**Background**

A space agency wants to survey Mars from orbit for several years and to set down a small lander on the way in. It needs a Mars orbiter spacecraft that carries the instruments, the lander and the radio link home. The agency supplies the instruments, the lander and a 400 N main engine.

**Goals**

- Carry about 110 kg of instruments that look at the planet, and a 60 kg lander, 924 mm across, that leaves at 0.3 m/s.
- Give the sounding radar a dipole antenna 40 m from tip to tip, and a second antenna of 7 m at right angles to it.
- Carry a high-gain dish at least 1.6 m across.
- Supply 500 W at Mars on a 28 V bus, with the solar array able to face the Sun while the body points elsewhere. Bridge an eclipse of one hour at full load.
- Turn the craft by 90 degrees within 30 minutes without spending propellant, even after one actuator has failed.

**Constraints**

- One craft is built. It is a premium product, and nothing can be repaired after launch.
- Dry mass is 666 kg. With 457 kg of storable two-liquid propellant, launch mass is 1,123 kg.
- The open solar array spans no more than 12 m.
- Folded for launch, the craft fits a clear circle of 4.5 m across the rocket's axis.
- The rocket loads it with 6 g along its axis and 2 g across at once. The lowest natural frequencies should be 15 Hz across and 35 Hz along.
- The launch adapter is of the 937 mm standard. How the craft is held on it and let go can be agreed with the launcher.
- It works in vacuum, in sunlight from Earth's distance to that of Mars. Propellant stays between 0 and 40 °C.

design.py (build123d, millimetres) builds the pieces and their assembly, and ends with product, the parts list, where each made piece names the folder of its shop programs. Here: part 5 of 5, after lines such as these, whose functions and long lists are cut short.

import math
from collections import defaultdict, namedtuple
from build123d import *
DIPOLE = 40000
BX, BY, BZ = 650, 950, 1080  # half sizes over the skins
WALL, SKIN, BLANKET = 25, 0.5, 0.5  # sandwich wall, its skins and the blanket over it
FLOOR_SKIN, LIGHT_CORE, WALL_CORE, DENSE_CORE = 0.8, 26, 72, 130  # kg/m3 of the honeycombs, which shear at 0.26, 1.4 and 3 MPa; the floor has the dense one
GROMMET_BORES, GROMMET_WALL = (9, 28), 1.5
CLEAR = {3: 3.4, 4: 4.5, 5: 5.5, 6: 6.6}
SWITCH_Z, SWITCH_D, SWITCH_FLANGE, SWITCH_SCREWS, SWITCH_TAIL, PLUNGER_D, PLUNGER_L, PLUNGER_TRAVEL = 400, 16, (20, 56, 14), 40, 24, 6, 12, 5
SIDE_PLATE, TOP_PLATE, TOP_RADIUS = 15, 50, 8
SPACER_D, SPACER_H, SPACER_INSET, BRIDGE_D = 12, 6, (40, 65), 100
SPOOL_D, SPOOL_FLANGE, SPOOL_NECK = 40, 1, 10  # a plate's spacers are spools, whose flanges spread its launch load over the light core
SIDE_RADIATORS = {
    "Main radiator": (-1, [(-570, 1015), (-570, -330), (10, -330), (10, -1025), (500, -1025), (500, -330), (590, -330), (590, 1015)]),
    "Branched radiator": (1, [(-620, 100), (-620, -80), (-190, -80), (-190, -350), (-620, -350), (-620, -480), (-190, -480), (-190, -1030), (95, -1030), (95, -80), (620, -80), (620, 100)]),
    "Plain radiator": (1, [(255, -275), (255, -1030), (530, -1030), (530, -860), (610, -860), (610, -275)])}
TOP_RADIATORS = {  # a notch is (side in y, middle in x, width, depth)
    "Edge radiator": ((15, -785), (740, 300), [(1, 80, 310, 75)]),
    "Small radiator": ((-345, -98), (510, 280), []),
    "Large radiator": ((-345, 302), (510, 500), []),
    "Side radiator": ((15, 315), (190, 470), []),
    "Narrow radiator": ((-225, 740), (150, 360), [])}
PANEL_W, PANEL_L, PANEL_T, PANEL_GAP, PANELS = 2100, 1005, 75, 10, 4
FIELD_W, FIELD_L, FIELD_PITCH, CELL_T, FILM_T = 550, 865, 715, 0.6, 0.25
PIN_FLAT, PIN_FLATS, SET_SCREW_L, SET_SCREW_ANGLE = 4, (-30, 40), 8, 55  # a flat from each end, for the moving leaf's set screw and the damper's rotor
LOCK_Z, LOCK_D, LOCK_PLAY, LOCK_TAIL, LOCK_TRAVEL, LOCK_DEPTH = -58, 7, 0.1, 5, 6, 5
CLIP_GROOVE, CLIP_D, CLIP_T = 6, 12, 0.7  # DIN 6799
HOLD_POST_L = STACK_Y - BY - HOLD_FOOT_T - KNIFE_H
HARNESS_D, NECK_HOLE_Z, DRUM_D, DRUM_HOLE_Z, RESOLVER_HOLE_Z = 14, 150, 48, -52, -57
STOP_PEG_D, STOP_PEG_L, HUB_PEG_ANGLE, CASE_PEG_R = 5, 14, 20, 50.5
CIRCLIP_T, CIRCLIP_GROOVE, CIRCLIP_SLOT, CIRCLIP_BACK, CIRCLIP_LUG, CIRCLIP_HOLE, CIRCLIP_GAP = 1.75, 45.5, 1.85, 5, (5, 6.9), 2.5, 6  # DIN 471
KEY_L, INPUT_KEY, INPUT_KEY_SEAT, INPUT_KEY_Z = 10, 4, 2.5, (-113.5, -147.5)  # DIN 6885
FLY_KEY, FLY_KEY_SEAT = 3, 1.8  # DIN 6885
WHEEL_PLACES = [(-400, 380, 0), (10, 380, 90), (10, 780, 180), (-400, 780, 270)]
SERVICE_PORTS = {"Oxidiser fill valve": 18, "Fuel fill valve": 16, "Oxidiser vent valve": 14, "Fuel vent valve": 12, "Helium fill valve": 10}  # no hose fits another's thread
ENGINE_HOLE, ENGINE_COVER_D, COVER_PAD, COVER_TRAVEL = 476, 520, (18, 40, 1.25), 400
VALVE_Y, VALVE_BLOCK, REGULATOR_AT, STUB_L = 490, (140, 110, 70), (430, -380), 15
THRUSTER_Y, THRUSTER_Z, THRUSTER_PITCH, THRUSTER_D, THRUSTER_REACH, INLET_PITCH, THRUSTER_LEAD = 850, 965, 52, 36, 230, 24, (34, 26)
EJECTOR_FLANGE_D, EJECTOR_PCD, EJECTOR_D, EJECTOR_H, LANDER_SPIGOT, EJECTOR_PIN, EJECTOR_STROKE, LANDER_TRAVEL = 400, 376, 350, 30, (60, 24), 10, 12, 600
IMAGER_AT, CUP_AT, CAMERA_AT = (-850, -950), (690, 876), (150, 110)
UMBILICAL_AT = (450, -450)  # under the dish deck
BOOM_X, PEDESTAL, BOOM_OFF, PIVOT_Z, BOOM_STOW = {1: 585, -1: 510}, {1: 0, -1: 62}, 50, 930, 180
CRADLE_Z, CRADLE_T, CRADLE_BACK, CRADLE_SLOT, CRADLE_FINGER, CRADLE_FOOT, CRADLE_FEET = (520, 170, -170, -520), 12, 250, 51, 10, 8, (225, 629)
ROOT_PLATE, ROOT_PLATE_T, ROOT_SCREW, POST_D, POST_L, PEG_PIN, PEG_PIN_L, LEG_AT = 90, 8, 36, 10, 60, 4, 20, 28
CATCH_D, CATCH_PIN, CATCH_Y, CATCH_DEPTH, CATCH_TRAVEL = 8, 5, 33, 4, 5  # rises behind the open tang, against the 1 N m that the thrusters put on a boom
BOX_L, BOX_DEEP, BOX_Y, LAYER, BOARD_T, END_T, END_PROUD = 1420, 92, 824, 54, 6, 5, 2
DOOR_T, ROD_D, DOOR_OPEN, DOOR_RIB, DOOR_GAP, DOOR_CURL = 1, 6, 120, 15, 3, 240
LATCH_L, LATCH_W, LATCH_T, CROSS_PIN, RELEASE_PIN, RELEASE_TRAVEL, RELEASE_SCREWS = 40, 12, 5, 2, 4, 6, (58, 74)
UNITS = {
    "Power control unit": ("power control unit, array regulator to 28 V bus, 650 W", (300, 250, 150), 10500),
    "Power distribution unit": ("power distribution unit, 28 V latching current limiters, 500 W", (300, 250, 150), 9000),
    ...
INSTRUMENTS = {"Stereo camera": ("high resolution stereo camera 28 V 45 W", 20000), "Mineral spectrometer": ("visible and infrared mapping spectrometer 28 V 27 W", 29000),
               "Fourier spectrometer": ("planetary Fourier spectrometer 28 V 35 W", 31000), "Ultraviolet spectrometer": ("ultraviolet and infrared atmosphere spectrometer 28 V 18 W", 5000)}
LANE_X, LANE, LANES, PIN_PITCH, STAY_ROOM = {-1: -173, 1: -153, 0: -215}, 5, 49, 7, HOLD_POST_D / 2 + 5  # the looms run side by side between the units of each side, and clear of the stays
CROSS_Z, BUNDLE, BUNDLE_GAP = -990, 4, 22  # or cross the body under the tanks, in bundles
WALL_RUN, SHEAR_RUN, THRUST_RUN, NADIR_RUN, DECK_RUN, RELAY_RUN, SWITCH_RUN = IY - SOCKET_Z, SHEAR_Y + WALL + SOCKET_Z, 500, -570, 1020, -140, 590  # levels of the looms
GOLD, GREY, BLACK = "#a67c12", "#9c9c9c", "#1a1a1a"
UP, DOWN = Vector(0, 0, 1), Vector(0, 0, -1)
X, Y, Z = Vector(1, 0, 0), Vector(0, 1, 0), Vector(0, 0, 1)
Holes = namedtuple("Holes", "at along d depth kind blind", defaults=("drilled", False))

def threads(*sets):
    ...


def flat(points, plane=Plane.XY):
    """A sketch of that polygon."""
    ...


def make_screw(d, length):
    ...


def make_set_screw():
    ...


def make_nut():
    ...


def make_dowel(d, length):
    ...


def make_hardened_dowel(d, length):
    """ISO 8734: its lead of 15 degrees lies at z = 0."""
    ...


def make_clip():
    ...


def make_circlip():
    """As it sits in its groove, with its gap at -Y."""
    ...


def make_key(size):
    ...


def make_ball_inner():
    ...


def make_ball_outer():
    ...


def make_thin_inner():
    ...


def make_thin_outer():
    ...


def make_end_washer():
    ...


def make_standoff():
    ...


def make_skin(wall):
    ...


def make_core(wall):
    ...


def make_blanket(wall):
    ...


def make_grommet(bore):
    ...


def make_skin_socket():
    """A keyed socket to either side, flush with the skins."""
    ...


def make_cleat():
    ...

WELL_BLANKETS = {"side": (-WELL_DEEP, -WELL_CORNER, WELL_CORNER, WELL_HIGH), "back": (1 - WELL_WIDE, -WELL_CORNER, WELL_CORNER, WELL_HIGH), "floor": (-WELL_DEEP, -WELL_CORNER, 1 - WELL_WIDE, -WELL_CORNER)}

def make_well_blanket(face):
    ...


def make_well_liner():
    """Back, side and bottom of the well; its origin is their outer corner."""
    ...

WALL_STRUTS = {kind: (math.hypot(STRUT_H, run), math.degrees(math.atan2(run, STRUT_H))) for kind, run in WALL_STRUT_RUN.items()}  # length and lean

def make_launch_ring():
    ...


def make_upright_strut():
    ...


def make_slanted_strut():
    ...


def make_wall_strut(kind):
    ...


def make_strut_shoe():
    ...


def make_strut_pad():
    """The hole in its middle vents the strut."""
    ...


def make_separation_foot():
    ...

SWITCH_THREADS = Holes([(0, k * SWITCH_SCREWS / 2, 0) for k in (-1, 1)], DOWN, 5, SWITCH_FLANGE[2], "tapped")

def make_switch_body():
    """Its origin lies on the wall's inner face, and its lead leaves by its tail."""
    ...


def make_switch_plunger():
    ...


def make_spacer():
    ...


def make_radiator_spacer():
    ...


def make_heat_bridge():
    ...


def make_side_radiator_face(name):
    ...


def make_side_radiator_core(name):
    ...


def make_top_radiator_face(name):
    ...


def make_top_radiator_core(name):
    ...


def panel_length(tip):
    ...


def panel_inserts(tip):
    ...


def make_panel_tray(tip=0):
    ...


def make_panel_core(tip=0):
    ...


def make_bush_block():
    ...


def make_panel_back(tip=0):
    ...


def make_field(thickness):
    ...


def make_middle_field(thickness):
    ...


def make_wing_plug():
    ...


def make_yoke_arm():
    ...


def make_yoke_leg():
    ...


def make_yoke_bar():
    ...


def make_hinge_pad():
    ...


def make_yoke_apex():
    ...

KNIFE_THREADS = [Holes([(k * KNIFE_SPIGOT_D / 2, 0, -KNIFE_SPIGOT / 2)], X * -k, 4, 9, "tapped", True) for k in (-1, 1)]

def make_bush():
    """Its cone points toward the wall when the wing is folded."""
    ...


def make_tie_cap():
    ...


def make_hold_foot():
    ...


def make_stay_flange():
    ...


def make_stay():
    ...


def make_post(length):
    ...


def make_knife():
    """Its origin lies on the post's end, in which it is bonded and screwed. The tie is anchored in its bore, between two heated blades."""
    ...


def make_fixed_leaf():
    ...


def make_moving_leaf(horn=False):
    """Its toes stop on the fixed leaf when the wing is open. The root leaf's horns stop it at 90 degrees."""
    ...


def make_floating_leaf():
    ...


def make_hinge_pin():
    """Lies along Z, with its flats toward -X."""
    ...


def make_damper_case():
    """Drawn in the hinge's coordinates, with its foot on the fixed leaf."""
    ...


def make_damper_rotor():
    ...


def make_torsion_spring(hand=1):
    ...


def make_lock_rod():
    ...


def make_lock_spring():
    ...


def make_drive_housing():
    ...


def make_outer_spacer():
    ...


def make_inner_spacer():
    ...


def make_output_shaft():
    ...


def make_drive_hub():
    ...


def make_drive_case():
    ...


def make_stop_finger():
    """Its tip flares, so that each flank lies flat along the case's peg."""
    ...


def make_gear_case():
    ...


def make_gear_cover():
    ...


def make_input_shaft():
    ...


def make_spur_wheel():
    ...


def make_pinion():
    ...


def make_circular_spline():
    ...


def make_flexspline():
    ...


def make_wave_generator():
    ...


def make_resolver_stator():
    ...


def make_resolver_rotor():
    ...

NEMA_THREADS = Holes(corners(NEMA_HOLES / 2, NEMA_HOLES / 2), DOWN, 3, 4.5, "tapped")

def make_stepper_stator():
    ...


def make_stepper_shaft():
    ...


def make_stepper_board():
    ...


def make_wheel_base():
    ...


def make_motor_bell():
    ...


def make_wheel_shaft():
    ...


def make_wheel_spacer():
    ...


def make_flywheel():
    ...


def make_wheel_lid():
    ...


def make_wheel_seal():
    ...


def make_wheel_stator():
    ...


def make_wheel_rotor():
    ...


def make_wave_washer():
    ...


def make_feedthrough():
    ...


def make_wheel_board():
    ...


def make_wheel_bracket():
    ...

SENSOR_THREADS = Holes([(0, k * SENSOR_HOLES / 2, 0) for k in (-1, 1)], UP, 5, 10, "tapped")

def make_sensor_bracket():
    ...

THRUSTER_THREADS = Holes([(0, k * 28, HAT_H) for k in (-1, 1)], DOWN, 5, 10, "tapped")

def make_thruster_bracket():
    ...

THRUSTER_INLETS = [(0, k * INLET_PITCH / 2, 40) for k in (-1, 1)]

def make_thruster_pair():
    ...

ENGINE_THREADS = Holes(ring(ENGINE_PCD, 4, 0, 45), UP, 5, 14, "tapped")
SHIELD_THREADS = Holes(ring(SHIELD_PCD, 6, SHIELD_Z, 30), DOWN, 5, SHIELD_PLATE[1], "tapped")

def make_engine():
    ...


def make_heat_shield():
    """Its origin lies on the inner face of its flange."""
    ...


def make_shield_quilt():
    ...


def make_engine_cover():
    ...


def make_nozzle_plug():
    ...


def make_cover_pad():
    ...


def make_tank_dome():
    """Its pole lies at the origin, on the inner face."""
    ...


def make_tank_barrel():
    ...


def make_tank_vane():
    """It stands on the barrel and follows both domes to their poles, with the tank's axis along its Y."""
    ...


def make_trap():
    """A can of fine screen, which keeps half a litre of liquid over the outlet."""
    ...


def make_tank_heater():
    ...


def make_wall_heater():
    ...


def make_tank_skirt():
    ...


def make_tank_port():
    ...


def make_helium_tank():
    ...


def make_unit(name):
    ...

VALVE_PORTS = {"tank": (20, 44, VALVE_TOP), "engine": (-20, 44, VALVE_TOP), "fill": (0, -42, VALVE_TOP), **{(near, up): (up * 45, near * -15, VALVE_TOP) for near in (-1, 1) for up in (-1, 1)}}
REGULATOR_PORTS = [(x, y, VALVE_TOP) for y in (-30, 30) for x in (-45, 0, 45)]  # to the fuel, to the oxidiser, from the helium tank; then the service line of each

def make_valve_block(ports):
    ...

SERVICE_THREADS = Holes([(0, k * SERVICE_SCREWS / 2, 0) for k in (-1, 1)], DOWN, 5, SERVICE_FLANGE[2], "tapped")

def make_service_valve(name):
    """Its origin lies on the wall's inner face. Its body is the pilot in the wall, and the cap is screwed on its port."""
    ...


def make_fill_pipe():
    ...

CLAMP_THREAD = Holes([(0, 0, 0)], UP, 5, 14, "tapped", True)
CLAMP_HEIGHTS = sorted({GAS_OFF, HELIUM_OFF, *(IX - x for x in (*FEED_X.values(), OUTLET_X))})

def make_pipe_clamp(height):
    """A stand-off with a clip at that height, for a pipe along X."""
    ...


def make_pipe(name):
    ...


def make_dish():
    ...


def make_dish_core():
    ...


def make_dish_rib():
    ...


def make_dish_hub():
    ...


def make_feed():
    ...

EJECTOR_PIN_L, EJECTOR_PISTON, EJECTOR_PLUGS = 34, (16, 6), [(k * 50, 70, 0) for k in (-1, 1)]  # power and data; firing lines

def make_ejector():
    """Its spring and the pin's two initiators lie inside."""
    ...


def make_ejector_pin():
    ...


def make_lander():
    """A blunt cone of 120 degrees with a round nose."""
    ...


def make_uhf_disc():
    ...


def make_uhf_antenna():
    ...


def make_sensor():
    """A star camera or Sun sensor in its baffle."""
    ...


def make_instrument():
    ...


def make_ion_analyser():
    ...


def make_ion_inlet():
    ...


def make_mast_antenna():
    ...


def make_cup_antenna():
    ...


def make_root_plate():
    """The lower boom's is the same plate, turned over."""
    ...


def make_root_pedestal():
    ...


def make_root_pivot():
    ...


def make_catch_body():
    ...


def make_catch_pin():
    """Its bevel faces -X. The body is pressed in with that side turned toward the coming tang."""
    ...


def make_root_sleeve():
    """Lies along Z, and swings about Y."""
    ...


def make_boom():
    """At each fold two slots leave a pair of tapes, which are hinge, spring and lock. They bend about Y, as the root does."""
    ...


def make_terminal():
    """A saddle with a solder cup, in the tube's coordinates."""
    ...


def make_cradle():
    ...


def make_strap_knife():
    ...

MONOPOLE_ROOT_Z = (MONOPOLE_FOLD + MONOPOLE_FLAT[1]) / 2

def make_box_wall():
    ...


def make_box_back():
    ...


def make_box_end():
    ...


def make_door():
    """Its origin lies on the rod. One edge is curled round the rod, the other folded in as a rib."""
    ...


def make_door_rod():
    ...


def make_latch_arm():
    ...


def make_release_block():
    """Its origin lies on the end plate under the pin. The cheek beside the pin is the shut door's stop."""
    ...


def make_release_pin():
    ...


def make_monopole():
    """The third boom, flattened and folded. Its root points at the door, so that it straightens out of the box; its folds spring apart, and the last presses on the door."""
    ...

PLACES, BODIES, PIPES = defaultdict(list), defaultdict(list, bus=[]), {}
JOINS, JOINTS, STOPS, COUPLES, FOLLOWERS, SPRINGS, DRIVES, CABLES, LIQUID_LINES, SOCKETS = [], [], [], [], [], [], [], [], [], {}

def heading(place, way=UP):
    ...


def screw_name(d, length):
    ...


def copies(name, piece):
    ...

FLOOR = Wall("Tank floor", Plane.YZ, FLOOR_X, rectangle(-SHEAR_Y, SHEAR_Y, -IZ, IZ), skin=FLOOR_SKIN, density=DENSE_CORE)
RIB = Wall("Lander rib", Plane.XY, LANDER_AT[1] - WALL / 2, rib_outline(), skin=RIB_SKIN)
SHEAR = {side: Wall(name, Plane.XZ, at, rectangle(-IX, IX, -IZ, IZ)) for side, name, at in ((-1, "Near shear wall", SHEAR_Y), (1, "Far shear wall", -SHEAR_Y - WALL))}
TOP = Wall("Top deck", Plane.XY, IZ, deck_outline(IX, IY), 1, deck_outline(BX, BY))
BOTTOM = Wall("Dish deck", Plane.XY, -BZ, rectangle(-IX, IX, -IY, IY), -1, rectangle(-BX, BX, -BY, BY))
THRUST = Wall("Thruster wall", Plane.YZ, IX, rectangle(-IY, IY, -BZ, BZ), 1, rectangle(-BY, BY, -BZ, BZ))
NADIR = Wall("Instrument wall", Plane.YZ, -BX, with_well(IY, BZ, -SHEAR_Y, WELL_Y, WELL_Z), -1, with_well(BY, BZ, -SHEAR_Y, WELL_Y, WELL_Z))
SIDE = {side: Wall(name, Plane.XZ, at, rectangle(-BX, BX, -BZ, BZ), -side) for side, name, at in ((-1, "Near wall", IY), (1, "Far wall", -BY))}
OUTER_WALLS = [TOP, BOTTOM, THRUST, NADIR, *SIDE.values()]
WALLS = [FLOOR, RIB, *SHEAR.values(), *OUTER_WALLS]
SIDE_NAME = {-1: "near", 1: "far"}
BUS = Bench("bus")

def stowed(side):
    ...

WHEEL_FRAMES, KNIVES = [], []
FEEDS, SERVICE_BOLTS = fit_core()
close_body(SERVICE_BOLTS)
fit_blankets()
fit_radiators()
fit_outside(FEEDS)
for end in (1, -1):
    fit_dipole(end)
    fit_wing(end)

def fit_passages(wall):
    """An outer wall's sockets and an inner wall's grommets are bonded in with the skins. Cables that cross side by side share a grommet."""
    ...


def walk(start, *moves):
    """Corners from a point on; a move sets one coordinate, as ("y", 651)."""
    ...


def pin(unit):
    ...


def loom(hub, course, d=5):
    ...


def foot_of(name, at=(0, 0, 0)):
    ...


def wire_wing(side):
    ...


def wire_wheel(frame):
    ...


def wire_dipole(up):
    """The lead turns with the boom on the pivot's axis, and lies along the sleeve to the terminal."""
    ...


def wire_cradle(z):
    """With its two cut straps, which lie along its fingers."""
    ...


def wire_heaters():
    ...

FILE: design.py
def wire_body():
    near, far, power, radio, relay, radar = "Interface unit-1", "Interface unit-2", "Power distribution unit-1", "Radio switch unit-1", "Lander relay-1", "Radar electronics-1"
    for hub, units in (("Power control unit-1", ["Battery-1", "Battery-2", "Battery-3", power]), (near, ["Inertial unit-1", "Inertial unit-2"]), (far, ["Memory-1", relay]),
                       (power, [radio, "Transponder-1", "Transponder-2", "Amplifier-1", "Amplifier-2", near, far, "Computer-1", "Computer-2", radar, "Release driver-1", "Release driver-2"])):
        for unit in units:
            loom(hub, [pin(unit)])
    for k in (1, 2):
        loom(f"Transponder-{k}", [pin(f"Amplifier-{k}")], 4)
        for unit in (f"Amplifier-{k}", f"Transponder-{k}", f"Transponder-{k}"):  # X band out, receive line, S band out
            loom(radio, [pin(unit)], 4)
    for name in INSTRUMENTS:
        loom(power, walk(pin(f"{name}-1"), ("y", -SHEAR_RUN)))
    for hub, side, unit in ((far, 1, "Valve block-1"), (far, 1, "Pressure regulator-1"), (near, -1, "Valve block-2")):
        start = pin(unit)
        loom(hub, [start, *walk(start + heading(SOCKETS[unit], X * 25), ("y", side * SHEAR_RUN))])
    loom(near, walk(foot_of("Main engine-1", (-120, 18, 39)), ("z", 130), ("y", -SHEAR_RUN)))
    for k in range(1, len(PLACES["Thruster pair"]) + 1):
        start = foot_of(f"Thruster pair-{k}", (*THRUSTER_LEAD, THRUSTER_INLETS[0][2] + STUB_L))
        loom(far if start.Y > 0 else near, walk(start, ("x", THRUST_RUN), *[("y", math.copysign(SHEAR_RUN, start.Y))] * (start.Z < 0)), 4)
    for k, name in enumerate(["Star camera-1", "Star camera-2", "Sun sensor-1", "Sun sensor-2"]):
        start, way = foot_of(name), foot_of(name, DOWN) - foot_of(name)
        loom(near, [start, *walk(start + way * 20, ("z", DECK_RUN - 8 * (k == 3)), ("y", -SHEAR_RUN - k * LANE))], 3)
    loom(near, walk(foot_of("Ion analyser-1"), ("x", THRUST_RUN)), 4)
    loom(near, walk(pin("Neutral particle imager-1"), ("y", IMAGER_AT[0] + 110), ("x", NADIR_RUN)), 4)
    loom(far, walk(pin("Monitoring camera-1"), ("y", CAMERA_AT[0] + 62), ("x", NADIR_RUN), ("y", SHEAR_RUN)), 3)
    loom(radio, walk(foot_of("Mast antenna-1"), ("x", THRUST_RUN - 20), ("y", -SHEAR_RUN)), 4)
    loom(radio, walk(foot_of("Cup antenna-1"), ("x", NADIR_RUN - 25), ("z", CROSS_Z), ("y", -SHEAR_RUN)), 4)
    loom(radio, walk(foot_of("Feed-1"), ("z", CROSS_Z + 20), ("y", -SHEAR_RUN)))
    for k in (0, 1):
        loom(relay, walk(foot_of(f"Relay antenna-{k + 1}"), ("x", NADIR_RUN - 12 * k), ("z", RELAY_RUN), ("y", SHEAR_RUN + k * LANE)), 4)
        loom(("Release driver-2", relay)[k], walk(foot_of("Lander ejector-1", EJECTOR_PLUGS[1 - k]), ("x", NADIR_RUN + 12 * k), ("y", SHEAR_RUN + k * LANE)), 4)
    loom(radar, walk(foot_of("Monopole-1", UP * MONOPOLE_ROOT_Z), ("x", BOX_DEEP + 16 - BX), ("y", WALL_RUN + 15)), 3)
    loom("Release driver-2", walk(foot_of("Release block-1", (-1, 6, 48)), ("z", 800), ("y", WALL_RUN + 15)), 3)
    loom("Power control unit-1", walk(pin("Umbilical box-1"), ("x", UMBILICAL_AT[0] - 100), ("z", CROSS_Z + 35), ("y", -SHEAR_RUN)))


def wire_switch(number, up):
    """Its loom leaves the tank bay with the feeds, by the notch in a shear wall."""
    loom(f"Release driver-{number}", walk(foot_of(f"Separation switch-{number}", DOWN * SWITCH_TAIL), ("x", SWITCH_RUN), ("z", up * THRUSTER_Z), ("y", -up * SHEAR_RUN)), 3)


wire_body()
wire_heaters()
for z_ in CRADLE_Z:
    wire_cradle(z_)
for frame_ in WHEEL_FRAMES:
    wire_wheel(frame_)
for end in (1, -1):
    wire_dipole(end)
    wire_wing(end)
for number_, end in enumerate((1, -1), 1):
    wire_switch(number_, end)
loom("Power control unit-1", [pin("Power distribution unit-1")])  # the bus's second loom
for wall_ in WALLS:
    fit_passages(wall_)


# ---------------------------------------------------------------- Pieces
ALUMINIUM, SHEET_ALUMINIUM, STAINLESS, TITANIUM = "aluminium 6061-T6", "aluminium 5052-H32", "stainless steel 303", "titanium grade 2"
INSERT_GRAMS, BACK_SKIN_GRAMS = 8, 540e-6  # each, and a mm2
SCREWS = [(3, 8), (3, 16), (4, 10), (4, 12), (4, 16), (4, 35), (5, 10), (5, 16), (5, 25), (5, 30), (5, 80), (6, 20), (6, 35), (6, 45)]
PANEL_KINDS = {"Panel": 0, "Near tip panel": -1, "Far tip panel": 1}
MADE = [  # material, finish, pieces
    (SHEET_ALUMINIUM, f"{GOLD} paint", [*(f"{wall.name} skin" for wall in WALLS), "Well liner", "Sun sensor bracket", "Engine cover"]),
    ("PET", f"{GOLD} plastic", [*(f"{wall.name} blanket" for wall in OUTER_WALLS), *(f"Well {face} blanket" for face in WELL_BLANKETS)]),
    ("PET", f"{BLACK} plastic", ["Backing film", "Middle backing film"]),
    (SHEET_ALUMINIUM, f"{GREY} paint", [*(f"{name} face" for name in [*SIDE_RADIATORS, *TOP_RADIATORS]), *(f"{kind} {part}" for kind in PANEL_KINDS for part in ("face", "back")), "Thruster bracket", "Camera bracket",
                                        "Dish", "Dish rib", "Relay ground plane"]),
    (SHEET_ALUMINIUM, "anodised aluminium", ["Wheel bracket", "Wheel lid"]),
    (ALUMINIUM, f"{GOLD} paint", ["Yoke apex", "Yoke arm", "Yoke leg", "Yoke bar", "Hinge pad", "Drive housing", "Output shaft", "Root plate", "Root pedestal", "Box end", "Root leaf", "Separation foot",
                                  "Lower hold-down foot", "Lower hold-down post", "Cradle"]),
    (ALUMINIUM, f"{GREY} paint", ["Dish hub", "Root sleeve", "Upper hold-down foot", "Upper hold-down post"]),
    (ALUMINIUM, "black anodised aluminium", ["Field bush"]),
    (ALUMINIUM, "anodised aluminium", ["Launch ring", "Upright strut", "Slanted strut", *(f"{kind} wall strut" for kind in WALL_STRUTS), "Strut pad", "Strut shoe", "Cleat", "Stay", "Stay flange",
                                       "Heat bridge", "Strip bush", "Fixed leaf", "Moving leaf", "Floating leaf",
                                       "Outer spacer", "Inner spacer", "Drive hub", "Drive case", "Stop finger", "Gear case", "Gear cover", "Wheel base", "Motor bell", "Latch arm"]),
    ("alloy steel 42CrMo4", "nickel", ["Lock rod", "Root pivot"]),
    (STAINLESS, "stainless steel", ["Input shaft", "Pinion", "Wheel shaft", "Wheel spacer", "Flywheel", "Hinge pin"]),
    ("foam", "grey foam", ["Nozzle plug"]),
    ("phosphor bronze", "bronze", ["Spur wheel"]),
    ("stainless spring steel 301", "stainless steel", ["Hinge spring", "Root spring", "Left-hand spring"]),
    ("stainless steel 304", "stainless steel", ["Lock spring"]),
    ("stainless steel 304", "gold", ["Heat shield"]),
    (TITANIUM, "titanium", ["Tank dome", "Tank barrel", "Tank skirt", "Tank port", "Tank vane", "Fill pipe", "Door rod", *PIPES]),
    (TITANIUM, f"{GOLD} paint", ["Door"]),
    ("FR4", "green plastic", ["Stepper board", "Wheel board"])]


SHARED_FOLDERS = {"Camera bracket": "sensor_bracket", "Sun sensor bracket": "sensor_bracket", "Strip bush": "bush", "Field bush": "bush",
                  **{f"{level} hold-down {part}": shared for level in ("Upper", "Lower") for part, shared in (("foot", "post_foot"), ("post", "hold_down_post"))}}


def folder(name):
    return SHARED_FOLDERS.get(name, name.lower().replace(" ", "_").replace("-", "_"))


def bought(what, grams, material="aluminium", finish="anodised aluminium", *holes, **words):
    return {"bought": what, "material": material, "finish": finish, "grams": round(grams, 1), **({"threads": threads(*holes)} if holes else {}), **words}


def honeycomb(volume, density, finish, *holes, inserts="potted inserts"):
    what = f"aluminium honeycomb core 5056, {density} kg/m3, perforated, cut to outline" + f", with {inserts}" * bool(holes)
    return bought(what, volume * density / 1e6 + INSERT_GRAMS * sum(len(h.at) for h in holes), "aluminium", f"{finish} paint", *holes)


def radiator_core(area, height):
    return bought(f"aluminium honeycomb core 5056, {LIGHT_CORE} kg/m3, perforated, on a back foil of 0.2, cut to outline", area * (height * LIGHT_CORE / 1e6 + BACK_SKIN_GRAMS), "aluminium", f"{GREY} paint")


def bought_pieces():
    steel, hardened, grey, gold = ("steel", "steel"), ("hardened steel, 60 HRC", "ground steel"), ("aluminium", f"{GREY} paint"), ("aluminium", f"{GOLD} paint")
    reducer, stepper = "vacuum strain wave reducer, size 25 high-torque cup set, 50 to 1, 51 N m", "vacuum stepper motor NEMA 17 x 48, 0.55 N m, 28 V 1.7 A"
    thin, motor = "vacuum-lubricated angular contact thin section bearing, bore 101.6, 7.5 kN", "frameless brushless motor 50 x 8 with Hall sensors, 0.25 N m, 28 V 5 A"
    resolver, release = "frameless resolver, absolute angle encoder, 100 x 40 x 16", "pyrotechnic pin puller with two initiators, 28 V, 6 mm stroke"
    catch = "sprung latch plunger 8 x 42, hardened and dry-film lubricated, with a bevelled pin 5 that can't turn, 5 mm stroke, 1.5 N"
    cells = "silicon solar cell strings with blocking diodes, under cover glass on insulating film and a soft silicone bed, 550 x 865"
    damper = "sealed viscous rotary damper for vacuum, 20 N m s/rad, D bore 10"
    ejector = "spring ejector for a 60 kg lander, 0.3 m/s, with a pyrotechnic pin puller of two initiators, 28 V, 12 mm stroke, and a separation plug"
    switch = "sealed separation switch for vacuum, sprung plunger, 5 mm stroke, two changeover contacts 28 V 5 A, with a plug on its lead"
    ions, laminate = "ion mass analyser 28 V 4 W", "graphite and aramid honeycomb sandwich board 6 mm, cut to size"
    return {
        **{f"{wall.name} core": honeycomb(wall.sketch().area * WALL, wall.density, GOLD, *wall.core_holes()) for wall in WALLS},
        **{f"{name} core": radiator_core(flat(outline).area, SIDE_PLATE - SPACER_H) for name, (_, outline) in SIDE_RADIATORS.items()},
        **{f"{name} core": radiator_core(math.prod(size), TOP_PLATE - SPACER_H) for name, (_, size, _) in TOP_RADIATORS.items()},
        **{f"{kind} core": honeycomb(PANEL_W * panel_length(tip) * PANEL_T, LIGHT_CORE, GREY, *panel_inserts(tip), inserts="tapped hinge blocks, bonded to both skins") for kind, tip in PANEL_KINDS.items()},
        "Dish core": bought("aluminium flexible honeycomb core 5056, perforated, cut to outline, with a potted hub", 1400, *grey),
        **{name: bought(what, grams, *grey) for name, (what, _, grams) in UNITS.items()},
        **{name: bought(what, grams, "aluminium", f"{BLACK} paint") for name, (what, grams) in INSTRUMENTS.items()},
        **{screw_name(d, length): {"bought": f"ISO4762 M{d}x{length}", "finish": "stainless steel"} for d, length in SCREWS},
        "Solar cell field": bought(f"{cells}, 27 W at Mars", 450, "glass", f"{BLACK} paint"), "Middle cell field": bought(f"{cells}, laid round two holes, 26 W at Mars", 445, "glass", f"{BLACK} paint"),
        "Set screw M4x8, thread lock": {"bought": f"ISO4026 M4x{SET_SCREW_L}", "finish": "stainless steel"}, "Spring peg": {"bought": f"ISO2338 {PEG_PIN}x{PEG_PIN_L}"},
        "Stop post": bought(f"hardened dowel pin {POST_D} m6 x {POST_L}, steel, ISO 8734", 37, *hardened), "Stop peg": bought(f"hardened dowel pin {STOP_PEG_D} m6 x {STOP_PEG_L}, steel, ISO 8734", 2.1, *hardened),
        "Shaft circlip": bought(f"shaft circlip DIN 471 {DRUM_D} x {CIRCLIP_T}, groove {CIRCLIP_GROOVE} x {CIRCLIP_SLOT}", 7.9, "spring steel", "blackened spring steel"),
        "Damper case": bought(damper, 60, *steel), "Damper rotor": bought(damper, 40, *steel), "Wing plug": bought("keyed plug and socket for flat cable, eight contacts to each pole, 150 V 24 A", 25, *gold),
        "Thermal knife": bought("hold-down head with two thermal knives for a 4 mm aramid tie, 7 kN, 28 V 20 W, with a plug on its lead", 300, "aluminium", f"{GREY} paint", *KNIFE_THREADS),
        "Strap knife": bought("twin thermal knife with two tensioned aramid straps, 500 N, 28 V 20 W, with a plug on its lead", 70, *gold),
        "Bush block": bought(f"aluminium honeycomb core 5056, {DENSE_CORE} kg/m3, cut to a ring, with a potted bore", 80, *grey),
        "Thermal spacer": bought(f"glass-epoxy spacer {SPACER_D} x {CLEAR[5]} x {SPACER_H}", 1, "glass fibre", f"{GOLD} plastic"),
        "Radiator spacer": bought(f"glass-epoxy bonded stand-off {SPACER_H} high, with two flanges of {SPOOL_D}", 5, "glass fibre", f"{GOLD} plastic"),
        "Skin socket": bought("keyed bulkhead socket, open to both sides, with 12 contacts of 5 A or one coaxial, 28 V", 20, *gold),
        "Hook pad": bought("self-adhesive aramid hook tape, 18 x 40", 0.3, "aramid", f"{GOLD} plastic"), "Loop pad": bought("self-adhesive aramid loop tape, 18 x 40", 0.3, "aramid", f"{GOLD} plastic"),
        "Quilt screw": {"bought": "ISO4762 M4x16", "finish": "stainless steel"},
        "Quilt nut": bought("all-metal lock nut M4, stainless, silver-plated", 0.8, "stainless steel", "stainless steel", Holes([(0, 0, 0)], UP, 4, 3.2, "tapped")),
        "Tie cap": bought("tensioning cap with its 4 mm aramid tie, 7 kN", 30, *grey),
        **{f"Grommet {bore}": bought(f"cable grommet sleeve, PEEK, bore {bore}, {WALL} long", 0.16 * bore, "PEEK", "black plastic") for bore in GROMMET_BORES},
        "Cross pin": {"bought": f"ISO2338 {CROSS_PIN}x{LATCH_W}"}, "Retaining clip": {"bought": f"DIN6799 {CLIP_GROOVE}"},
        "Ball bearing outer ring": {"bought": "BEARING 6001"}, "Ball bearing inner ring": {"bought": "BEARING 6001"},  # washed, and filled with vacuum grease
        "Thin bearing outer ring": bought(thin, 38, *steel), "Thin bearing inner ring": bought(thin, 36, *steel),
        "Circular spline": bought(reducer, 210, *steel), "Flexspline": bought(reducer, 84, *steel), "Wave generator": bought(reducer, 126, *steel),
        "Stepper motor": bought(stepper, 360, "steel", "black paint", NEMA_THREADS), "Stepper shaft": bought(stepper, 10, *steel),
        "Resolver stator": bought(resolver, 330, *steel), "Resolver rotor": bought(resolver, 190, *steel),
        "Wheel stator": bought(motor, 85, "steel", "copper"), "Wheel rotor": bought(motor, 32, *steel),
        "Key 4x4x10": bought("parallel key DIN6885 A 4 x 4 x 10, steel C45", 1.15, *steel), "Key 3x3x10": bought("parallel key DIN6885 A 3 x 3 x 10, steel C45", 0.66, *steel),
        "End washer": bought("large washer ISO7093 M5, 15 x 1", 1.2, *steel), "Board spacer": bought("aluminium spacer M3 x 8", 0.4),
        "Wave washer": bought("wave spring washer for bearing 6001, 26.4 x 23 x 0.3, 40 N", 0.4, "spring steel", "steel", flexible=True),
        "Lid seal": bought("O-ring 236 x 4, FKM", 17.5, "rubber FKM", "black rubber"), "Sealed connector": bought("hermetic 22-pin keyed socket", 30, *steel),
        "Helium tank": bought("fibre-wrapped titanium helium tank, 35 litres, 276 bar", 8000, "titanium", "black paint"),
        "Main engine": bought("two-propellant engine 400 N on an insulating foot, with flow valves, heaters and flying leads, 28 V", 4300, "titanium", "blackened steel", ENGINE_THREADS, SHIELD_THREADS),
        "Shield quilt": bought("silica fibre quilt 8 mm in titanium foil, 1000 C, sewn to shape", 600, "glass fibre", "stainless steel"),
        "Thruster pair": bought("pair of canted two-propellant thrusters 10 N with flow valves, 4 W heaters with thermostat and a plug on its lead, 28 V", 1400, "titanium", f"{GREY} paint", THRUSTER_THREADS),
        "Valve block": bought("propellant manifold with filter, latch valves, pressure sensor, and heater outputs with thermostat, 28 V", 3500, "titanium", "titanium"),
        "Pressure regulator": bought("helium regulator, 276 to 19 bar, two in series, with filter, latch and check valves, and a burst disc and relief valve at 24 bar for each tank, 28 V", 4000, "titanium", "titanium"),
        **{name: bought(f"fill and drain valve, 310 bar, with an M{port} port and sealing cap", 120, "titanium", "titanium", SERVICE_THREADS) for name, port in SERVICE_PORTS.items()},
        "Propellant trap": bought("titanium screen trap for a propellant tank, 0.5 litres", 220, "titanium", "titanium"),
        "Tank heater": bought("polyimide film heater 28 V 50 W with two thermostats in series and flying leads", 70, "polyimide", "#b8651b plastic"),
        "Wall heater": bought("polyimide film heater 28 V 15 W with two thermostats in series and flying leads", 6, "polyimide", "#b8651b plastic"),
        **{f"Pipe clamp {height}": bought(f"PEEK stand-off clip for 6.35 pipe, {height} high", 0.14 * height, "PEEK", "black plastic", CLAMP_THREAD) for height in CLAMP_HEIGHTS},
        "Feed": bought("S and X band feed horn with splash plate", 1500, *grey), "Mast antenna": bought("S band low gain antenna on its mast", 700, *grey), "Cup antenna": bought("S band low gain cup antenna", 400, *grey),
        "Relay antenna": bought("UHF quadrifilar relay antenna", 900, "aluminium", f"{BLACK} paint"), "Lander": bought("lander in its aeroshell", 58400, *gold),
        "Lander ejector": bought(ejector, 1570, *gold), "Ejector pin": bought(ejector, 30, *steel),
        "Feed terminal": bought("insulated saddle terminal for a 38 mm tube, with a solder cup", 3, "PEEK", f"{GREY} plastic"),
        "Star camera": bought("star camera with baffle, 28 V 7 W", 1500, *grey, SENSOR_THREADS), "Sun sensor": bought("Sun sensor with baffle, 28 V 1 W", 650, *gold, SENSOR_THREADS),
        "Ion analyser": bought(ions, 2100, *grey), "Ion inlet": bought(ions, 100, *gold),
        "Dipole boom": bought("foldable glass and aramid antenna tube 38 x 0.4 with two wires", 1700, "glass fibre", f"{GREY} plastic"),
        "Monopole": bought("foldable glass and aramid antenna tube 20 x 0.4 with two wires, 7 m, stowed", 350, "glass fibre", f"{GREY} plastic"),
        "Box wall": bought(laminate, 130, "carbon fibre", f"{GOLD} paint"), "Box back": bought(laminate, 100, "carbon fibre", f"{GOLD} paint"),
        "Separation switch": bought(switch, 60, "aluminium", f"{GOLD} paint", SWITCH_THREADS), "Switch plunger": bought(switch, 3, "steel", "gold"),
        "Catch body": bought(catch, 13, *steel), "Catch pin": bought(catch, 3, *steel), "Release block": bought(release, 70, "titanium", "titanium"), "Release pin": bought(release, 4, *steel)}


def show():
    wheels = lambda turns: {f"wheel {k}": 360 * turns * (-1) ** k for k in range(1, len(WHEEL_PLACES) + 1)}
    wings = lambda angle: {f"{near} wing": angle for near in SIDE_NAME.values()}
    folds = {**stowed(-1), **stowed(1)}
    locks = lambda out: {f"{link} lock": LOCK_TRAVEL * out for link in folds} | {f"{end} dipole catch": CATCH_TRAVEL * out for end in ("upper", "lower")}
    booms = {f"{end} dipole": BOOM_STOW for end in ("upper", "lower")}
    return [{"move": {"engine cover": COVER_TRAVEL}, "seconds": 0.3},
            {"move": {**wings(90), **wheels(2)}, "seconds": 0.9}, {"move": {**wings(-90), **wheels(6)}, "seconds": 1.4}, {"move": {**wings(0), **wheels(8)}, "seconds": 0.7},
            {"move": {**locks(1), "door release": RELEASE_TRAVEL}, "seconds": 0.2}, {"move": {**folds, **booms}, "seconds": 1.3},
            {"move": {**dict.fromkeys([*folds, *booms], 0), "door": DOOR_OPEN}, "seconds": 1.5}, {"move": {**locks(0), "lander release": EJECTOR_STROKE}, "seconds": 0.2},
            {"move": {"lander": LANDER_TRAVEL}, "seconds": 0.6}]


if __name__ == "__main__":
    assembly = Compound(children=[
        *copies("Tank floor skin", make_skin(FLOOR)),  # Tank floor skin
        *copies("Tank floor core", make_core(FLOOR)),  # Tank floor core
        *copies("Lander rib skin", make_skin(RIB)),  # Lander rib skin
        *copies("Lander rib core", make_core(RIB)),  # Lander rib core
        *copies("Cleat", make_cleat()),  # Cleat
        *copies("Near shear wall skin", make_skin(SHEAR[-1])),  # Near shear wall skin
        *copies("Near shear wall core", make_core(SHEAR[-1])),  # Near shear wall core
        *copies("Far shear wall skin", make_skin(SHEAR[1])),  # Far shear wall skin
        *copies("Far shear wall core", make_core(SHEAR[1])),  # Far shear wall core
        *copies("Top deck skin", make_skin(TOP)),  # Top deck skin
        *copies("Top deck core", make_core(TOP)),  # Top deck core
        *copies("Top deck blanket", make_blanket(TOP)),  # Top deck blanket
        *copies("Dish deck skin", make_skin(BOTTOM)),  # Dish deck skin
        *copies("Dish deck core", make_core(BOTTOM)),  # Dish deck core
        *copies("Dish deck blanket", make_blanket(BOTTOM)),  # Dish deck blanket
        *copies("Thruster wall skin", make_skin(THRUST)),  # Thruster wall skin
        *copies("Thruster wall core", make_core(THRUST)),  # Thruster wall core
        *copies("Thruster wall blanket", make_blanket(THRUST)),  # Thruster wall blanket
        *copies("Instrument wall skin", make_skin(NADIR)),  # Instrument wall skin
        *copies("Instrument wall core", make_core(NADIR)),  # Instrument wall core
        *copies("Instrument wall blanket", make_blanket(NADIR)),  # Instrument wall blanket
        *copies("Near wall skin", make_skin(SIDE[-1])),  # Near wall skin
        *copies("Near wall core", make_core(SIDE[-1])),  # Near wall core
        *copies("Near wall blanket", make_blanket(SIDE[-1])),  # Near wall blanket
        *copies("Far wall skin", make_skin(SIDE[1])),  # Far wall skin
        *copies("Far wall core", make_core(SIDE[1])),  # Far wall core
        *copies("Far wall blanket", make_blanket(SIDE[1])),  # Far wall blanket
        *copies("Well liner", make_well_liner()),  # Well liner
        *copies("Well side blanket", make_well_blanket("side")),  # Well side blanket
        *copies("Well back blanket", make_well_blanket("back")),  # Well back blanket
        *copies("Well floor blanket", make_well_blanket("floor")),  # Well floor blanket
        *copies("Launch ring", make_launch_ring()),  # Launch ring
        *copies("Upright strut", make_upright_strut()),  # Upright strut
        *copies("Slanted strut", make_slanted_strut()),  # Slanted strut
        *copies("Short wall strut", make_wall_strut("Short")),  # Short wall strut
        *copies("Long wall strut", make_wall_strut("Long")),  # Long wall strut
        *copies("Strut shoe", make_strut_shoe()),  # Strut shoe
        *copies("Strut pad", make_strut_pad()),  # Strut pad
        *copies("Separation foot", make_separation_foot()),  # Separation foot
        *copies("Separation switch", make_switch_body()),  # Separation switch
        *copies("Switch plunger", make_switch_plunger()),  # Switch plunger
        *copies("Grommet 9", make_grommet(GROMMET_BORES[0])),  # Grommet 9
        *copies("Grommet 28", make_grommet(GROMMET_BORES[1])),  # Grommet 28
        *copies("Skin socket", make_skin_socket()),  # Skin socket
        *copies("Thermal spacer", make_spacer()),  # Thermal spacer
        *copies("Radiator spacer", make_radiator_spacer()),  # Radiator spacer
        *copies("Heat bridge", make_heat_bridge()),  # Heat bridge
        *copies("Main radiator face", make_side_radiator_face("Main radiator")),  # Main radiator face
        *copies("Main radiator core", make_side_radiator_core("Main radiator")),  # Main radiator core
        *copies("Branched radiator face", make_side_radiator_face("Branched radiator")),  # Branched radiator face
        *copies("Branched radiator core", make_side_radiator_core("Branched radiator")),  # Branched radiator core
        *copies("Plain radiator face", make_side_radiator_face("Plain radiator")),  # Plain radiator face
        *copies("Plain radiator core", make_side_radiator_core("Plain radiator")),  # Plain radiator core

        *copies("Edge radiator face", make_top_radiator_face("Edge radiator")),  # Edge radiator face
        *copies("Edge radiator core", make_top_radiator_core("Edge radiator")),  # Edge radiator core
        *copies("Small radiator face", make_top_radiator_face("Small radiator")),  # Small radiator face
        *copies("Small radiator core", make_top_radiator_core("Small radiator")),  # Small radiator core
        *copies("Large radiator face", make_top_radiator_face("Large radiator")),  # Large radiator face
        *copies("Large radiator core", make_top_radiator_core("Large radiator")),  # Large radiator core
        *copies("Side radiator face", make_top_radiator_face("Side radiator")),  # Side radiator face
        *copies("Side radiator core", make_top_radiator_core("Side radiator")),  # Side radiator core
        *copies("Narrow radiator face", make_top_radiator_face("Narrow radiator")),  # Narrow radiator face
        *copies("Narrow radiator core", make_top_radiator_core("Narrow radiator")),  # Narrow radiator core
        *copies("Panel face", make_panel_tray()),  # Panel face
        *copies("Panel core", make_panel_core()),  # Panel core
        *copies("Panel back", make_panel_back()),  # Panel back
        *copies("Near tip panel face", make_panel_tray(tip=-1)),  # Near tip panel face
        *copies("Near tip panel core", make_panel_core(tip=-1)),  # Near tip panel core
        *copies("Near tip panel back", make_panel_back(tip=-1)),  # Near tip panel back
        *copies("Far tip panel face", make_panel_tray(tip=1)),  # Far tip panel face
        *copies("Far tip panel core", make_panel_core(tip=1)),  # Far tip panel core
        *copies("Far tip panel back", make_panel_back(tip=1)),  # Far tip panel back
        *copies("Solar cell field", make_field(CELL_T)),  # Solar cell field
        *copies("Middle cell field", make_middle_field(CELL_T)),  # Middle cell field
        *copies("Backing film", make_field(FILM_T)),  # Backing film
        *copies("Middle backing film", make_middle_field(FILM_T)),  # Middle backing film
        *copies("Strip bush", make_bush()),  # Strip bush
        *copies("Field bush", make_bush()),  # Field bush
        *copies("Bush block", make_bush_block()),  # Bush block
        *copies("Tie cap", make_tie_cap()),  # Tie cap
        *copies("Upper hold-down foot", make_hold_foot()),  # Upper hold-down foot
        *copies("Upper hold-down post", make_post(HOLD_POST_L)),  # Upper hold-down post
        *copies("Lower hold-down foot", make_hold_foot()),  # Lower hold-down foot
        *copies("Lower hold-down post", make_post(HOLD_POST_L)),  # Lower hold-down post
        *copies("Stay", make_stay()),  # Stay
        *copies("Stay flange", make_stay_flange()),  # Stay flange
        *copies("Cradle", make_cradle()),  # Cradle
        *copies("Strap knife", make_strap_knife()),  # Strap knife
        *copies("Thermal knife", make_knife()),  # Thermal knife
        *copies("Yoke apex", make_yoke_apex()),  # Yoke apex
        *copies("Yoke arm", make_yoke_arm()),  # Yoke arm
        *copies("Yoke leg", make_yoke_leg()),  # Yoke leg
        *copies("Yoke bar", make_yoke_bar()),  # Yoke bar
        *copies("Hinge pad", make_hinge_pad()),  # Hinge pad
        *copies("Wing plug", make_wing_plug()),  # Wing plug
        *copies("Fixed leaf", make_fixed_leaf()),  # Fixed leaf
        *copies("Moving leaf", make_moving_leaf()),  # Moving leaf
        *copies("Floating leaf", make_floating_leaf()),  # Floating leaf
        *copies("Root leaf", make_moving_leaf(horn=True)),  # Root leaf
        *copies("Hinge pin", make_hinge_pin()),  # Hinge pin
        *copies("Damper case", make_damper_case()),  # Damper case
        *copies("Damper rotor", make_damper_rotor()),  # Damper rotor
        *copies("Hinge spring", make_torsion_spring()),  # Hinge spring
        *copies("Root spring", make_torsion_spring()),  # Root spring
        *copies("Left-hand spring", make_torsion_spring(hand=-1)),  # Left-hand spring
        *copies("Lock rod", make_lock_rod()),  # Lock rod
        *copies("Lock spring", make_lock_spring()),  # Lock spring
        *copies("Retaining clip", make_clip()),  # Retaining clip
        *copies("Drive housing", make_drive_housing()),  # Drive housing
        *copies("Output shaft", make_output_shaft()),  # Output shaft
        *copies("Outer spacer", make_outer_spacer()),  # Outer spacer
        *copies("Inner spacer", make_inner_spacer()),  # Inner spacer
        *copies("Drive hub", make_drive_hub()),  # Drive hub
        *copies("Drive case", make_drive_case()),  # Drive case
        *copies("Stop finger", make_stop_finger()),  # Stop finger
        *copies("Stop peg", make_hardened_dowel(STOP_PEG_D, STOP_PEG_L)),  # Stop peg
        *copies("Shaft circlip", make_circlip()),  # Shaft circlip
        *copies("Gear case", make_gear_case()),  # Gear case
        *copies("Gear cover", make_gear_cover()),  # Gear cover
        *copies("Input shaft", make_input_shaft()),  # Input shaft
        *copies("Spur wheel", make_spur_wheel()),  # Spur wheel
        *copies("Pinion", make_pinion()),  # Pinion
        *copies("Circular spline", make_circular_spline()),  # Circular spline
        *copies("Flexspline", make_flexspline()),  # Flexspline
        *copies("Wave generator", make_wave_generator()),  # Wave generator
        *copies("Resolver stator", make_resolver_stator()),  # Resolver stator
        *copies("Resolver rotor", make_resolver_rotor()),  # Resolver rotor
        *copies("Stepper shaft", make_stepper_shaft()),  # Stepper shaft
        *copies("Stepper board", make_stepper_board()),  # Stepper board
        *copies("Stepper motor", make_stepper_stator()),  # Stepper motor
        *copies("Board spacer", make_standoff()),  # Board spacer
        *copies("Thin bearing outer ring", make_thin_outer()),  # Thin bearing outer ring
        *copies("Thin bearing inner ring", make_thin_inner()),  # Thin bearing inner ring
        *copies("Ball bearing outer ring", make_ball_outer()),  # Ball bearing outer ring
        *copies("Ball bearing inner ring", make_ball_inner()),  # Ball bearing inner ring
        *copies("Key 4x4x10", make_key(INPUT_KEY)),  # Key 4x4x10
        *copies("Key 3x3x10", make_key(FLY_KEY)),  # Key 3x3x10
        *copies("End washer", make_end_washer()),  # End washer
        *copies("Wheel base", make_wheel_base()),  # Wheel base
        *copies("Motor bell", make_motor_bell()),  # Motor bell
        *copies("Wheel shaft", make_wheel_shaft()),  # Wheel shaft
        *copies("Wheel spacer", make_wheel_spacer()),  # Wheel spacer
        *copies("Flywheel", make_flywheel()),  # Flywheel
        *copies("Wheel lid", make_wheel_lid()),  # Wheel lid
        *copies("Wheel stator", make_wheel_stator()),  # Wheel stator
        *copies("Wheel rotor", make_wheel_rotor()),  # Wheel rotor
        *copies("Wave washer", make_wave_washer()),  # Wave washer
        *copies("Wheel board", make_wheel_board()),  # Wheel board
        *copies("Wheel bracket", make_wheel_bracket()),  # Wheel bracket
        *copies("Lid seal", make_wheel_seal()),  # Lid seal
        *copies("Sealed connector", make_feedthrough()),  # Sealed connector
        *copies("Tank dome", make_tank_dome()),  # Tank dome
        *copies("Tank barrel", make_tank_barrel()),  # Tank barrel
        *copies("Tank skirt", make_tank_skirt()),  # Tank skirt
        *copies("Tank port", make_tank_port()),  # Tank port
        *copies("Tank vane", make_tank_vane()),  # Tank vane
        *copies("Propellant trap", make_trap()),  # Propellant trap
        *copies("Tank heater", make_tank_heater()),  # Tank heater
        *copies("Wall heater", make_wall_heater()),  # Wall heater
        *copies("Helium tank", make_helium_tank()),  # Helium tank
        *copies("Main engine", make_engine()),  # Main engine
        *copies("Heat shield", make_heat_shield()),  # Heat shield
        *copies("Shield quilt", make_shield_quilt()),  # Shield quilt
        *copies("Quilt screw", make_screw(4, 16)),  # Quilt screw
        *copies("Quilt nut", make_nut()),  # Quilt nut
        *copies("Engine cover", make_engine_cover()),  # Engine cover
        *copies("Nozzle plug", make_nozzle_plug()),  # Nozzle plug
        *copies("Hook pad", make_cover_pad()),  # Hook pad
        *copies("Loop pad", make_cover_pad()),  # Loop pad
        *copies("Valve block", make_valve_block(VALVE_PORTS.values())),  # Valve block
        *copies("Pressure regulator", make_valve_block(REGULATOR_PORTS)),  # Pressure regulator
        *copies("Oxidiser fill valve", make_service_valve("Oxidiser fill valve")),  # Oxidiser fill valve
        *copies("Fuel fill valve", make_service_valve("Fuel fill valve")),  # Fuel fill valve
        *copies("Oxidiser vent valve", make_service_valve("Oxidiser vent valve")),  # Oxidiser vent valve
        *copies("Fuel vent valve", make_service_valve("Fuel vent valve")),  # Fuel vent valve
        *copies("Helium fill valve", make_service_valve("Helium fill valve")),  # Helium fill valve
        *copies("Fill pipe", make_fill_pipe()),  # Fill pipe
        *copies("Oxidiser vent pipe", make_pipe("Oxidiser vent pipe")),  # Oxidiser vent pipe
        *copies("Fuel vent pipe", make_pipe("Fuel vent pipe")),  # Fuel vent pipe
        *copies("Helium fill pipe", make_pipe("Helium fill pipe")),  # Helium fill pipe
        *copies("Pipe clamp 30", make_pipe_clamp(CLAMP_HEIGHTS[0])),  # Pipe clamp 30
        *copies("Pipe clamp 50", make_pipe_clamp(CLAMP_HEIGHTS[1])),  # Pipe clamp 50
        *copies("Pipe clamp 65", make_pipe_clamp(CLAMP_HEIGHTS[2])),  # Pipe clamp 65
        *copies("Helium pipe", make_pipe("Helium pipe")),  # Helium pipe
        *copies("Fuel gas pipe", make_pipe("Fuel gas pipe")),  # Fuel gas pipe
        *copies("Oxidiser gas pipe", make_pipe("Oxidiser gas pipe")),  # Oxidiser gas pipe
        *copies("Tank outlet pipe", make_pipe("Tank outlet pipe")),  # Tank outlet pipe
        *copies("Fuel engine pipe", make_pipe("Fuel engine pipe")),  # Fuel engine pipe
        *copies("Oxidiser engine pipe", make_pipe("Oxidiser engine pipe")),  # Oxidiser engine pipe
        *copies("Fuel feed upper near", make_pipe("Fuel feed upper near")),  # Fuel feed upper near
        *copies("Fuel feed upper far", make_pipe("Fuel feed upper far")),  # Fuel feed upper far
        *copies("Fuel feed lower near", make_pipe("Fuel feed lower near")),  # Fuel feed lower near
        *copies("Fuel feed lower far", make_pipe("Fuel feed lower far")),  # Fuel feed lower far
        *copies("Oxidiser feed upper near", make_pipe("Oxidiser feed upper near")),  # Oxidiser feed upper near
        *copies("Oxidiser feed upper far", make_pipe("Oxidiser feed upper far")),  # Oxidiser feed upper far
        *copies("Oxidiser feed lower near", make_pipe("Oxidiser feed lower near")),  # Oxidiser feed lower near
        *copies("Oxidiser feed lower far", make_pipe("Oxidiser feed lower far")),  # Oxidiser feed lower far
        *copies("Thruster bracket", make_thruster_bracket()),  # Thruster bracket
        *copies("Thruster pair", make_thruster_pair()),  # Thruster pair
        *copies("Dish", make_dish()),  # Dish
        *copies("Dish core", make_dish_core()),  # Dish core
        *copies("Dish rib", make_dish_rib()),  # Dish rib
        *copies("Dish hub", make_dish_hub()),  # Dish hub
        *copies("Feed", make_feed()),  # Feed
        *copies("Lander", make_lander()),  # Lander
        *copies("Lander ejector", make_ejector()),  # Lander ejector
        *copies("Ejector pin", make_ejector_pin()),  # Ejector pin
        *copies("Mast antenna", make_mast_antenna()),  # Mast antenna
        *copies("Cup antenna", make_cup_antenna()),  # Cup antenna
        *copies("Ion analyser", make_ion_analyser()),  # Ion analyser
        *copies("Ion inlet", make_ion_inlet()),  # Ion inlet
        *copies("Relay ground plane", make_uhf_disc()),  # Relay ground plane
        *copies("Relay antenna", make_uhf_antenna()),  # Relay antenna
        *copies("Star camera", make_sensor()),  # Star camera
        *copies("Camera bracket", make_sensor_bracket()),  # Camera bracket
        *copies("Sun sensor", make_sensor()),  # Sun sensor
        *copies("Sun sensor bracket", make_sensor_bracket()),  # Sun sensor bracket
        *copies("Stereo camera", make_instrument()),  # Stereo camera
        *copies("Mineral spectrometer", make_instrument()),  # Mineral spectrometer
        *copies("Fourier spectrometer", make_instrument()),  # Fourier spectrometer
        *copies("Ultraviolet spectrometer", make_instrument()),  # Ultraviolet spectrometer
        *copies("Power control unit", make_unit("Power control unit")),  # Power control unit
        *copies("Power distribution unit", make_unit("Power distribution unit")),  # Power distribution unit
        *copies("Battery", make_unit("Battery")),  # Battery
        *copies("Transponder", make_unit("Transponder")),  # Transponder
        *copies("Amplifier", make_unit("Amplifier")),  # Amplifier
        *copies("Radio switch unit", make_unit("Radio switch unit")),  # Radio switch unit
        *copies("Computer", make_unit("Computer")),  # Computer
        *copies("Memory", make_unit("Memory")),  # Memory
        *copies("Interface unit", make_unit("Interface unit")),  # Interface unit
        *copies("Radar electronics", make_unit("Radar electronics")),  # Radar electronics
        *copies("Inertial unit", make_unit("Inertial unit")),  # Inertial unit
        *copies("Lander relay", make_unit("Lander relay")),  # Lander relay
        *copies("Release driver", make_unit("Release driver")),  # Release driver
        *copies("Umbilical box", make_unit("Umbilical box")),  # Umbilical box
        *copies("Neutral particle imager", make_unit("Neutral particle imager")),  # Neutral particle imager
        *copies("Monitoring camera", make_unit("Monitoring camera")),  # Monitoring camera
        *copies("Root sleeve", make_root_sleeve()),  # Root sleeve
        *copies("Dipole boom", make_boom()),  # Dipole boom
        *copies("Feed terminal", make_terminal()),  # Feed terminal
        *copies("Root plate", make_root_plate()),  # Root plate
        *copies("Root pedestal", make_root_pedestal()),  # Root pedestal
        *copies("Root pivot", make_root_pivot()),  # Root pivot
        *copies("Stop post", make_hardened_dowel(POST_D, POST_L)),  # Stop post
        *copies("Catch body", make_catch_body()),  # Catch body
        *copies("Catch pin", make_catch_pin()),  # Catch pin
        *copies("Spring peg", make_dowel(PEG_PIN, PEG_PIN_L)),  # Spring peg
        *copies("Box back", make_box_back()),  # Box back
        *copies("Box wall", make_box_wall()),  # Box wall
        *copies("Box end", make_box_end()),  # Box end
        *copies("Door", make_door()),  # Door
        *copies("Door rod", make_door_rod()),  # Door rod
        *copies("Latch arm", make_latch_arm()),  # Latch arm
        *copies("Cross pin", make_dowel(CROSS_PIN, LATCH_W)),  # Cross pin
        *copies("Release block", make_release_block()),  # Release block
        *copies("Release pin", make_release_pin()),  # Release pin
        *copies("Monopole", make_monopole()),  # Monopole
        *copies("Screw M3x8, thread lock", make_screw(3, 8)),  # Screw M3x8, thread lock
        *copies("Screw M3x16, thread lock", make_screw(3, 16)),  # Screw M3x16, thread lock
        *copies("Screw M4x10, thread lock", make_screw(4, 10)),  # Screw M4x10, thread lock
        *copies("Screw M4x12, thread lock", make_screw(4, 12)),  # Screw M4x12, thread lock
        *copies("Screw M4x16, thread lock", make_screw(4, 16)),  # Screw M4x16, thread lock
        *copies("Screw M4x35, thread lock", make_screw(4, 35)),  # Screw M4x35, thread lock
        *copies("Screw M5x10, thread lock", make_screw(5, 10)),  # Screw M5x10, thread lock
        *copies("Screw M5x16, thread lock", make_screw(5, 16)),  # Screw M5x16, thread lock
        *copies("Screw M5x25, thread lock", make_screw(5, 25)),  # Screw M5x25, thread lock
        *copies("Screw M5x30, thread lock", make_screw(5, 30)),  # Screw M5x30, thread lock
        *copies("Screw M5x80, thread lock", make_screw(5, 80)),  # Screw M5x80, thread lock
        *copies("Screw M6x20, thread lock", make_screw(6, 20)),  # Screw M6x20, thread lock
        *copies("Screw M6x35, thread lock", make_screw(6, 35)),  # Screw M6x35, thread lock
        *copies("Screw M6x45, thread lock", make_screw(6, 45)),  # Screw M6x45, thread lock
        *copies("Set screw M4x8, thread lock", make_set_screw()),  # Set screw M4x8, thread lock
    ])
    product = {
        "name": "Mars Express orbiter spacecraft",
        "yearly": 1,
        "pieces": {**{name: {"folder": folder(name), "material": material, "finish": finish} for material, finish, names in MADE for name in names}, **bought_pieces()},
        "bodies": dict(BODIES), "joins": JOINS, "joints": JOINTS, "stops": STOPS, "couples": COUPLES, "followers": FOLLOWERS, "springs": SPRINGS, "drives": DRIVES, "cables": CABLES,
        "order": BUS.steps, "show": show(), "balances": True, "stands": False,  # it flies, and holds its attitude by wheels and thrusters
        "spec": {"grams": 666000, "volts": 28, "watts": 500, "size": [None, 12000, DIPOLE]}}  # dry: 1,123 kg at launch less 457 kg of propellant
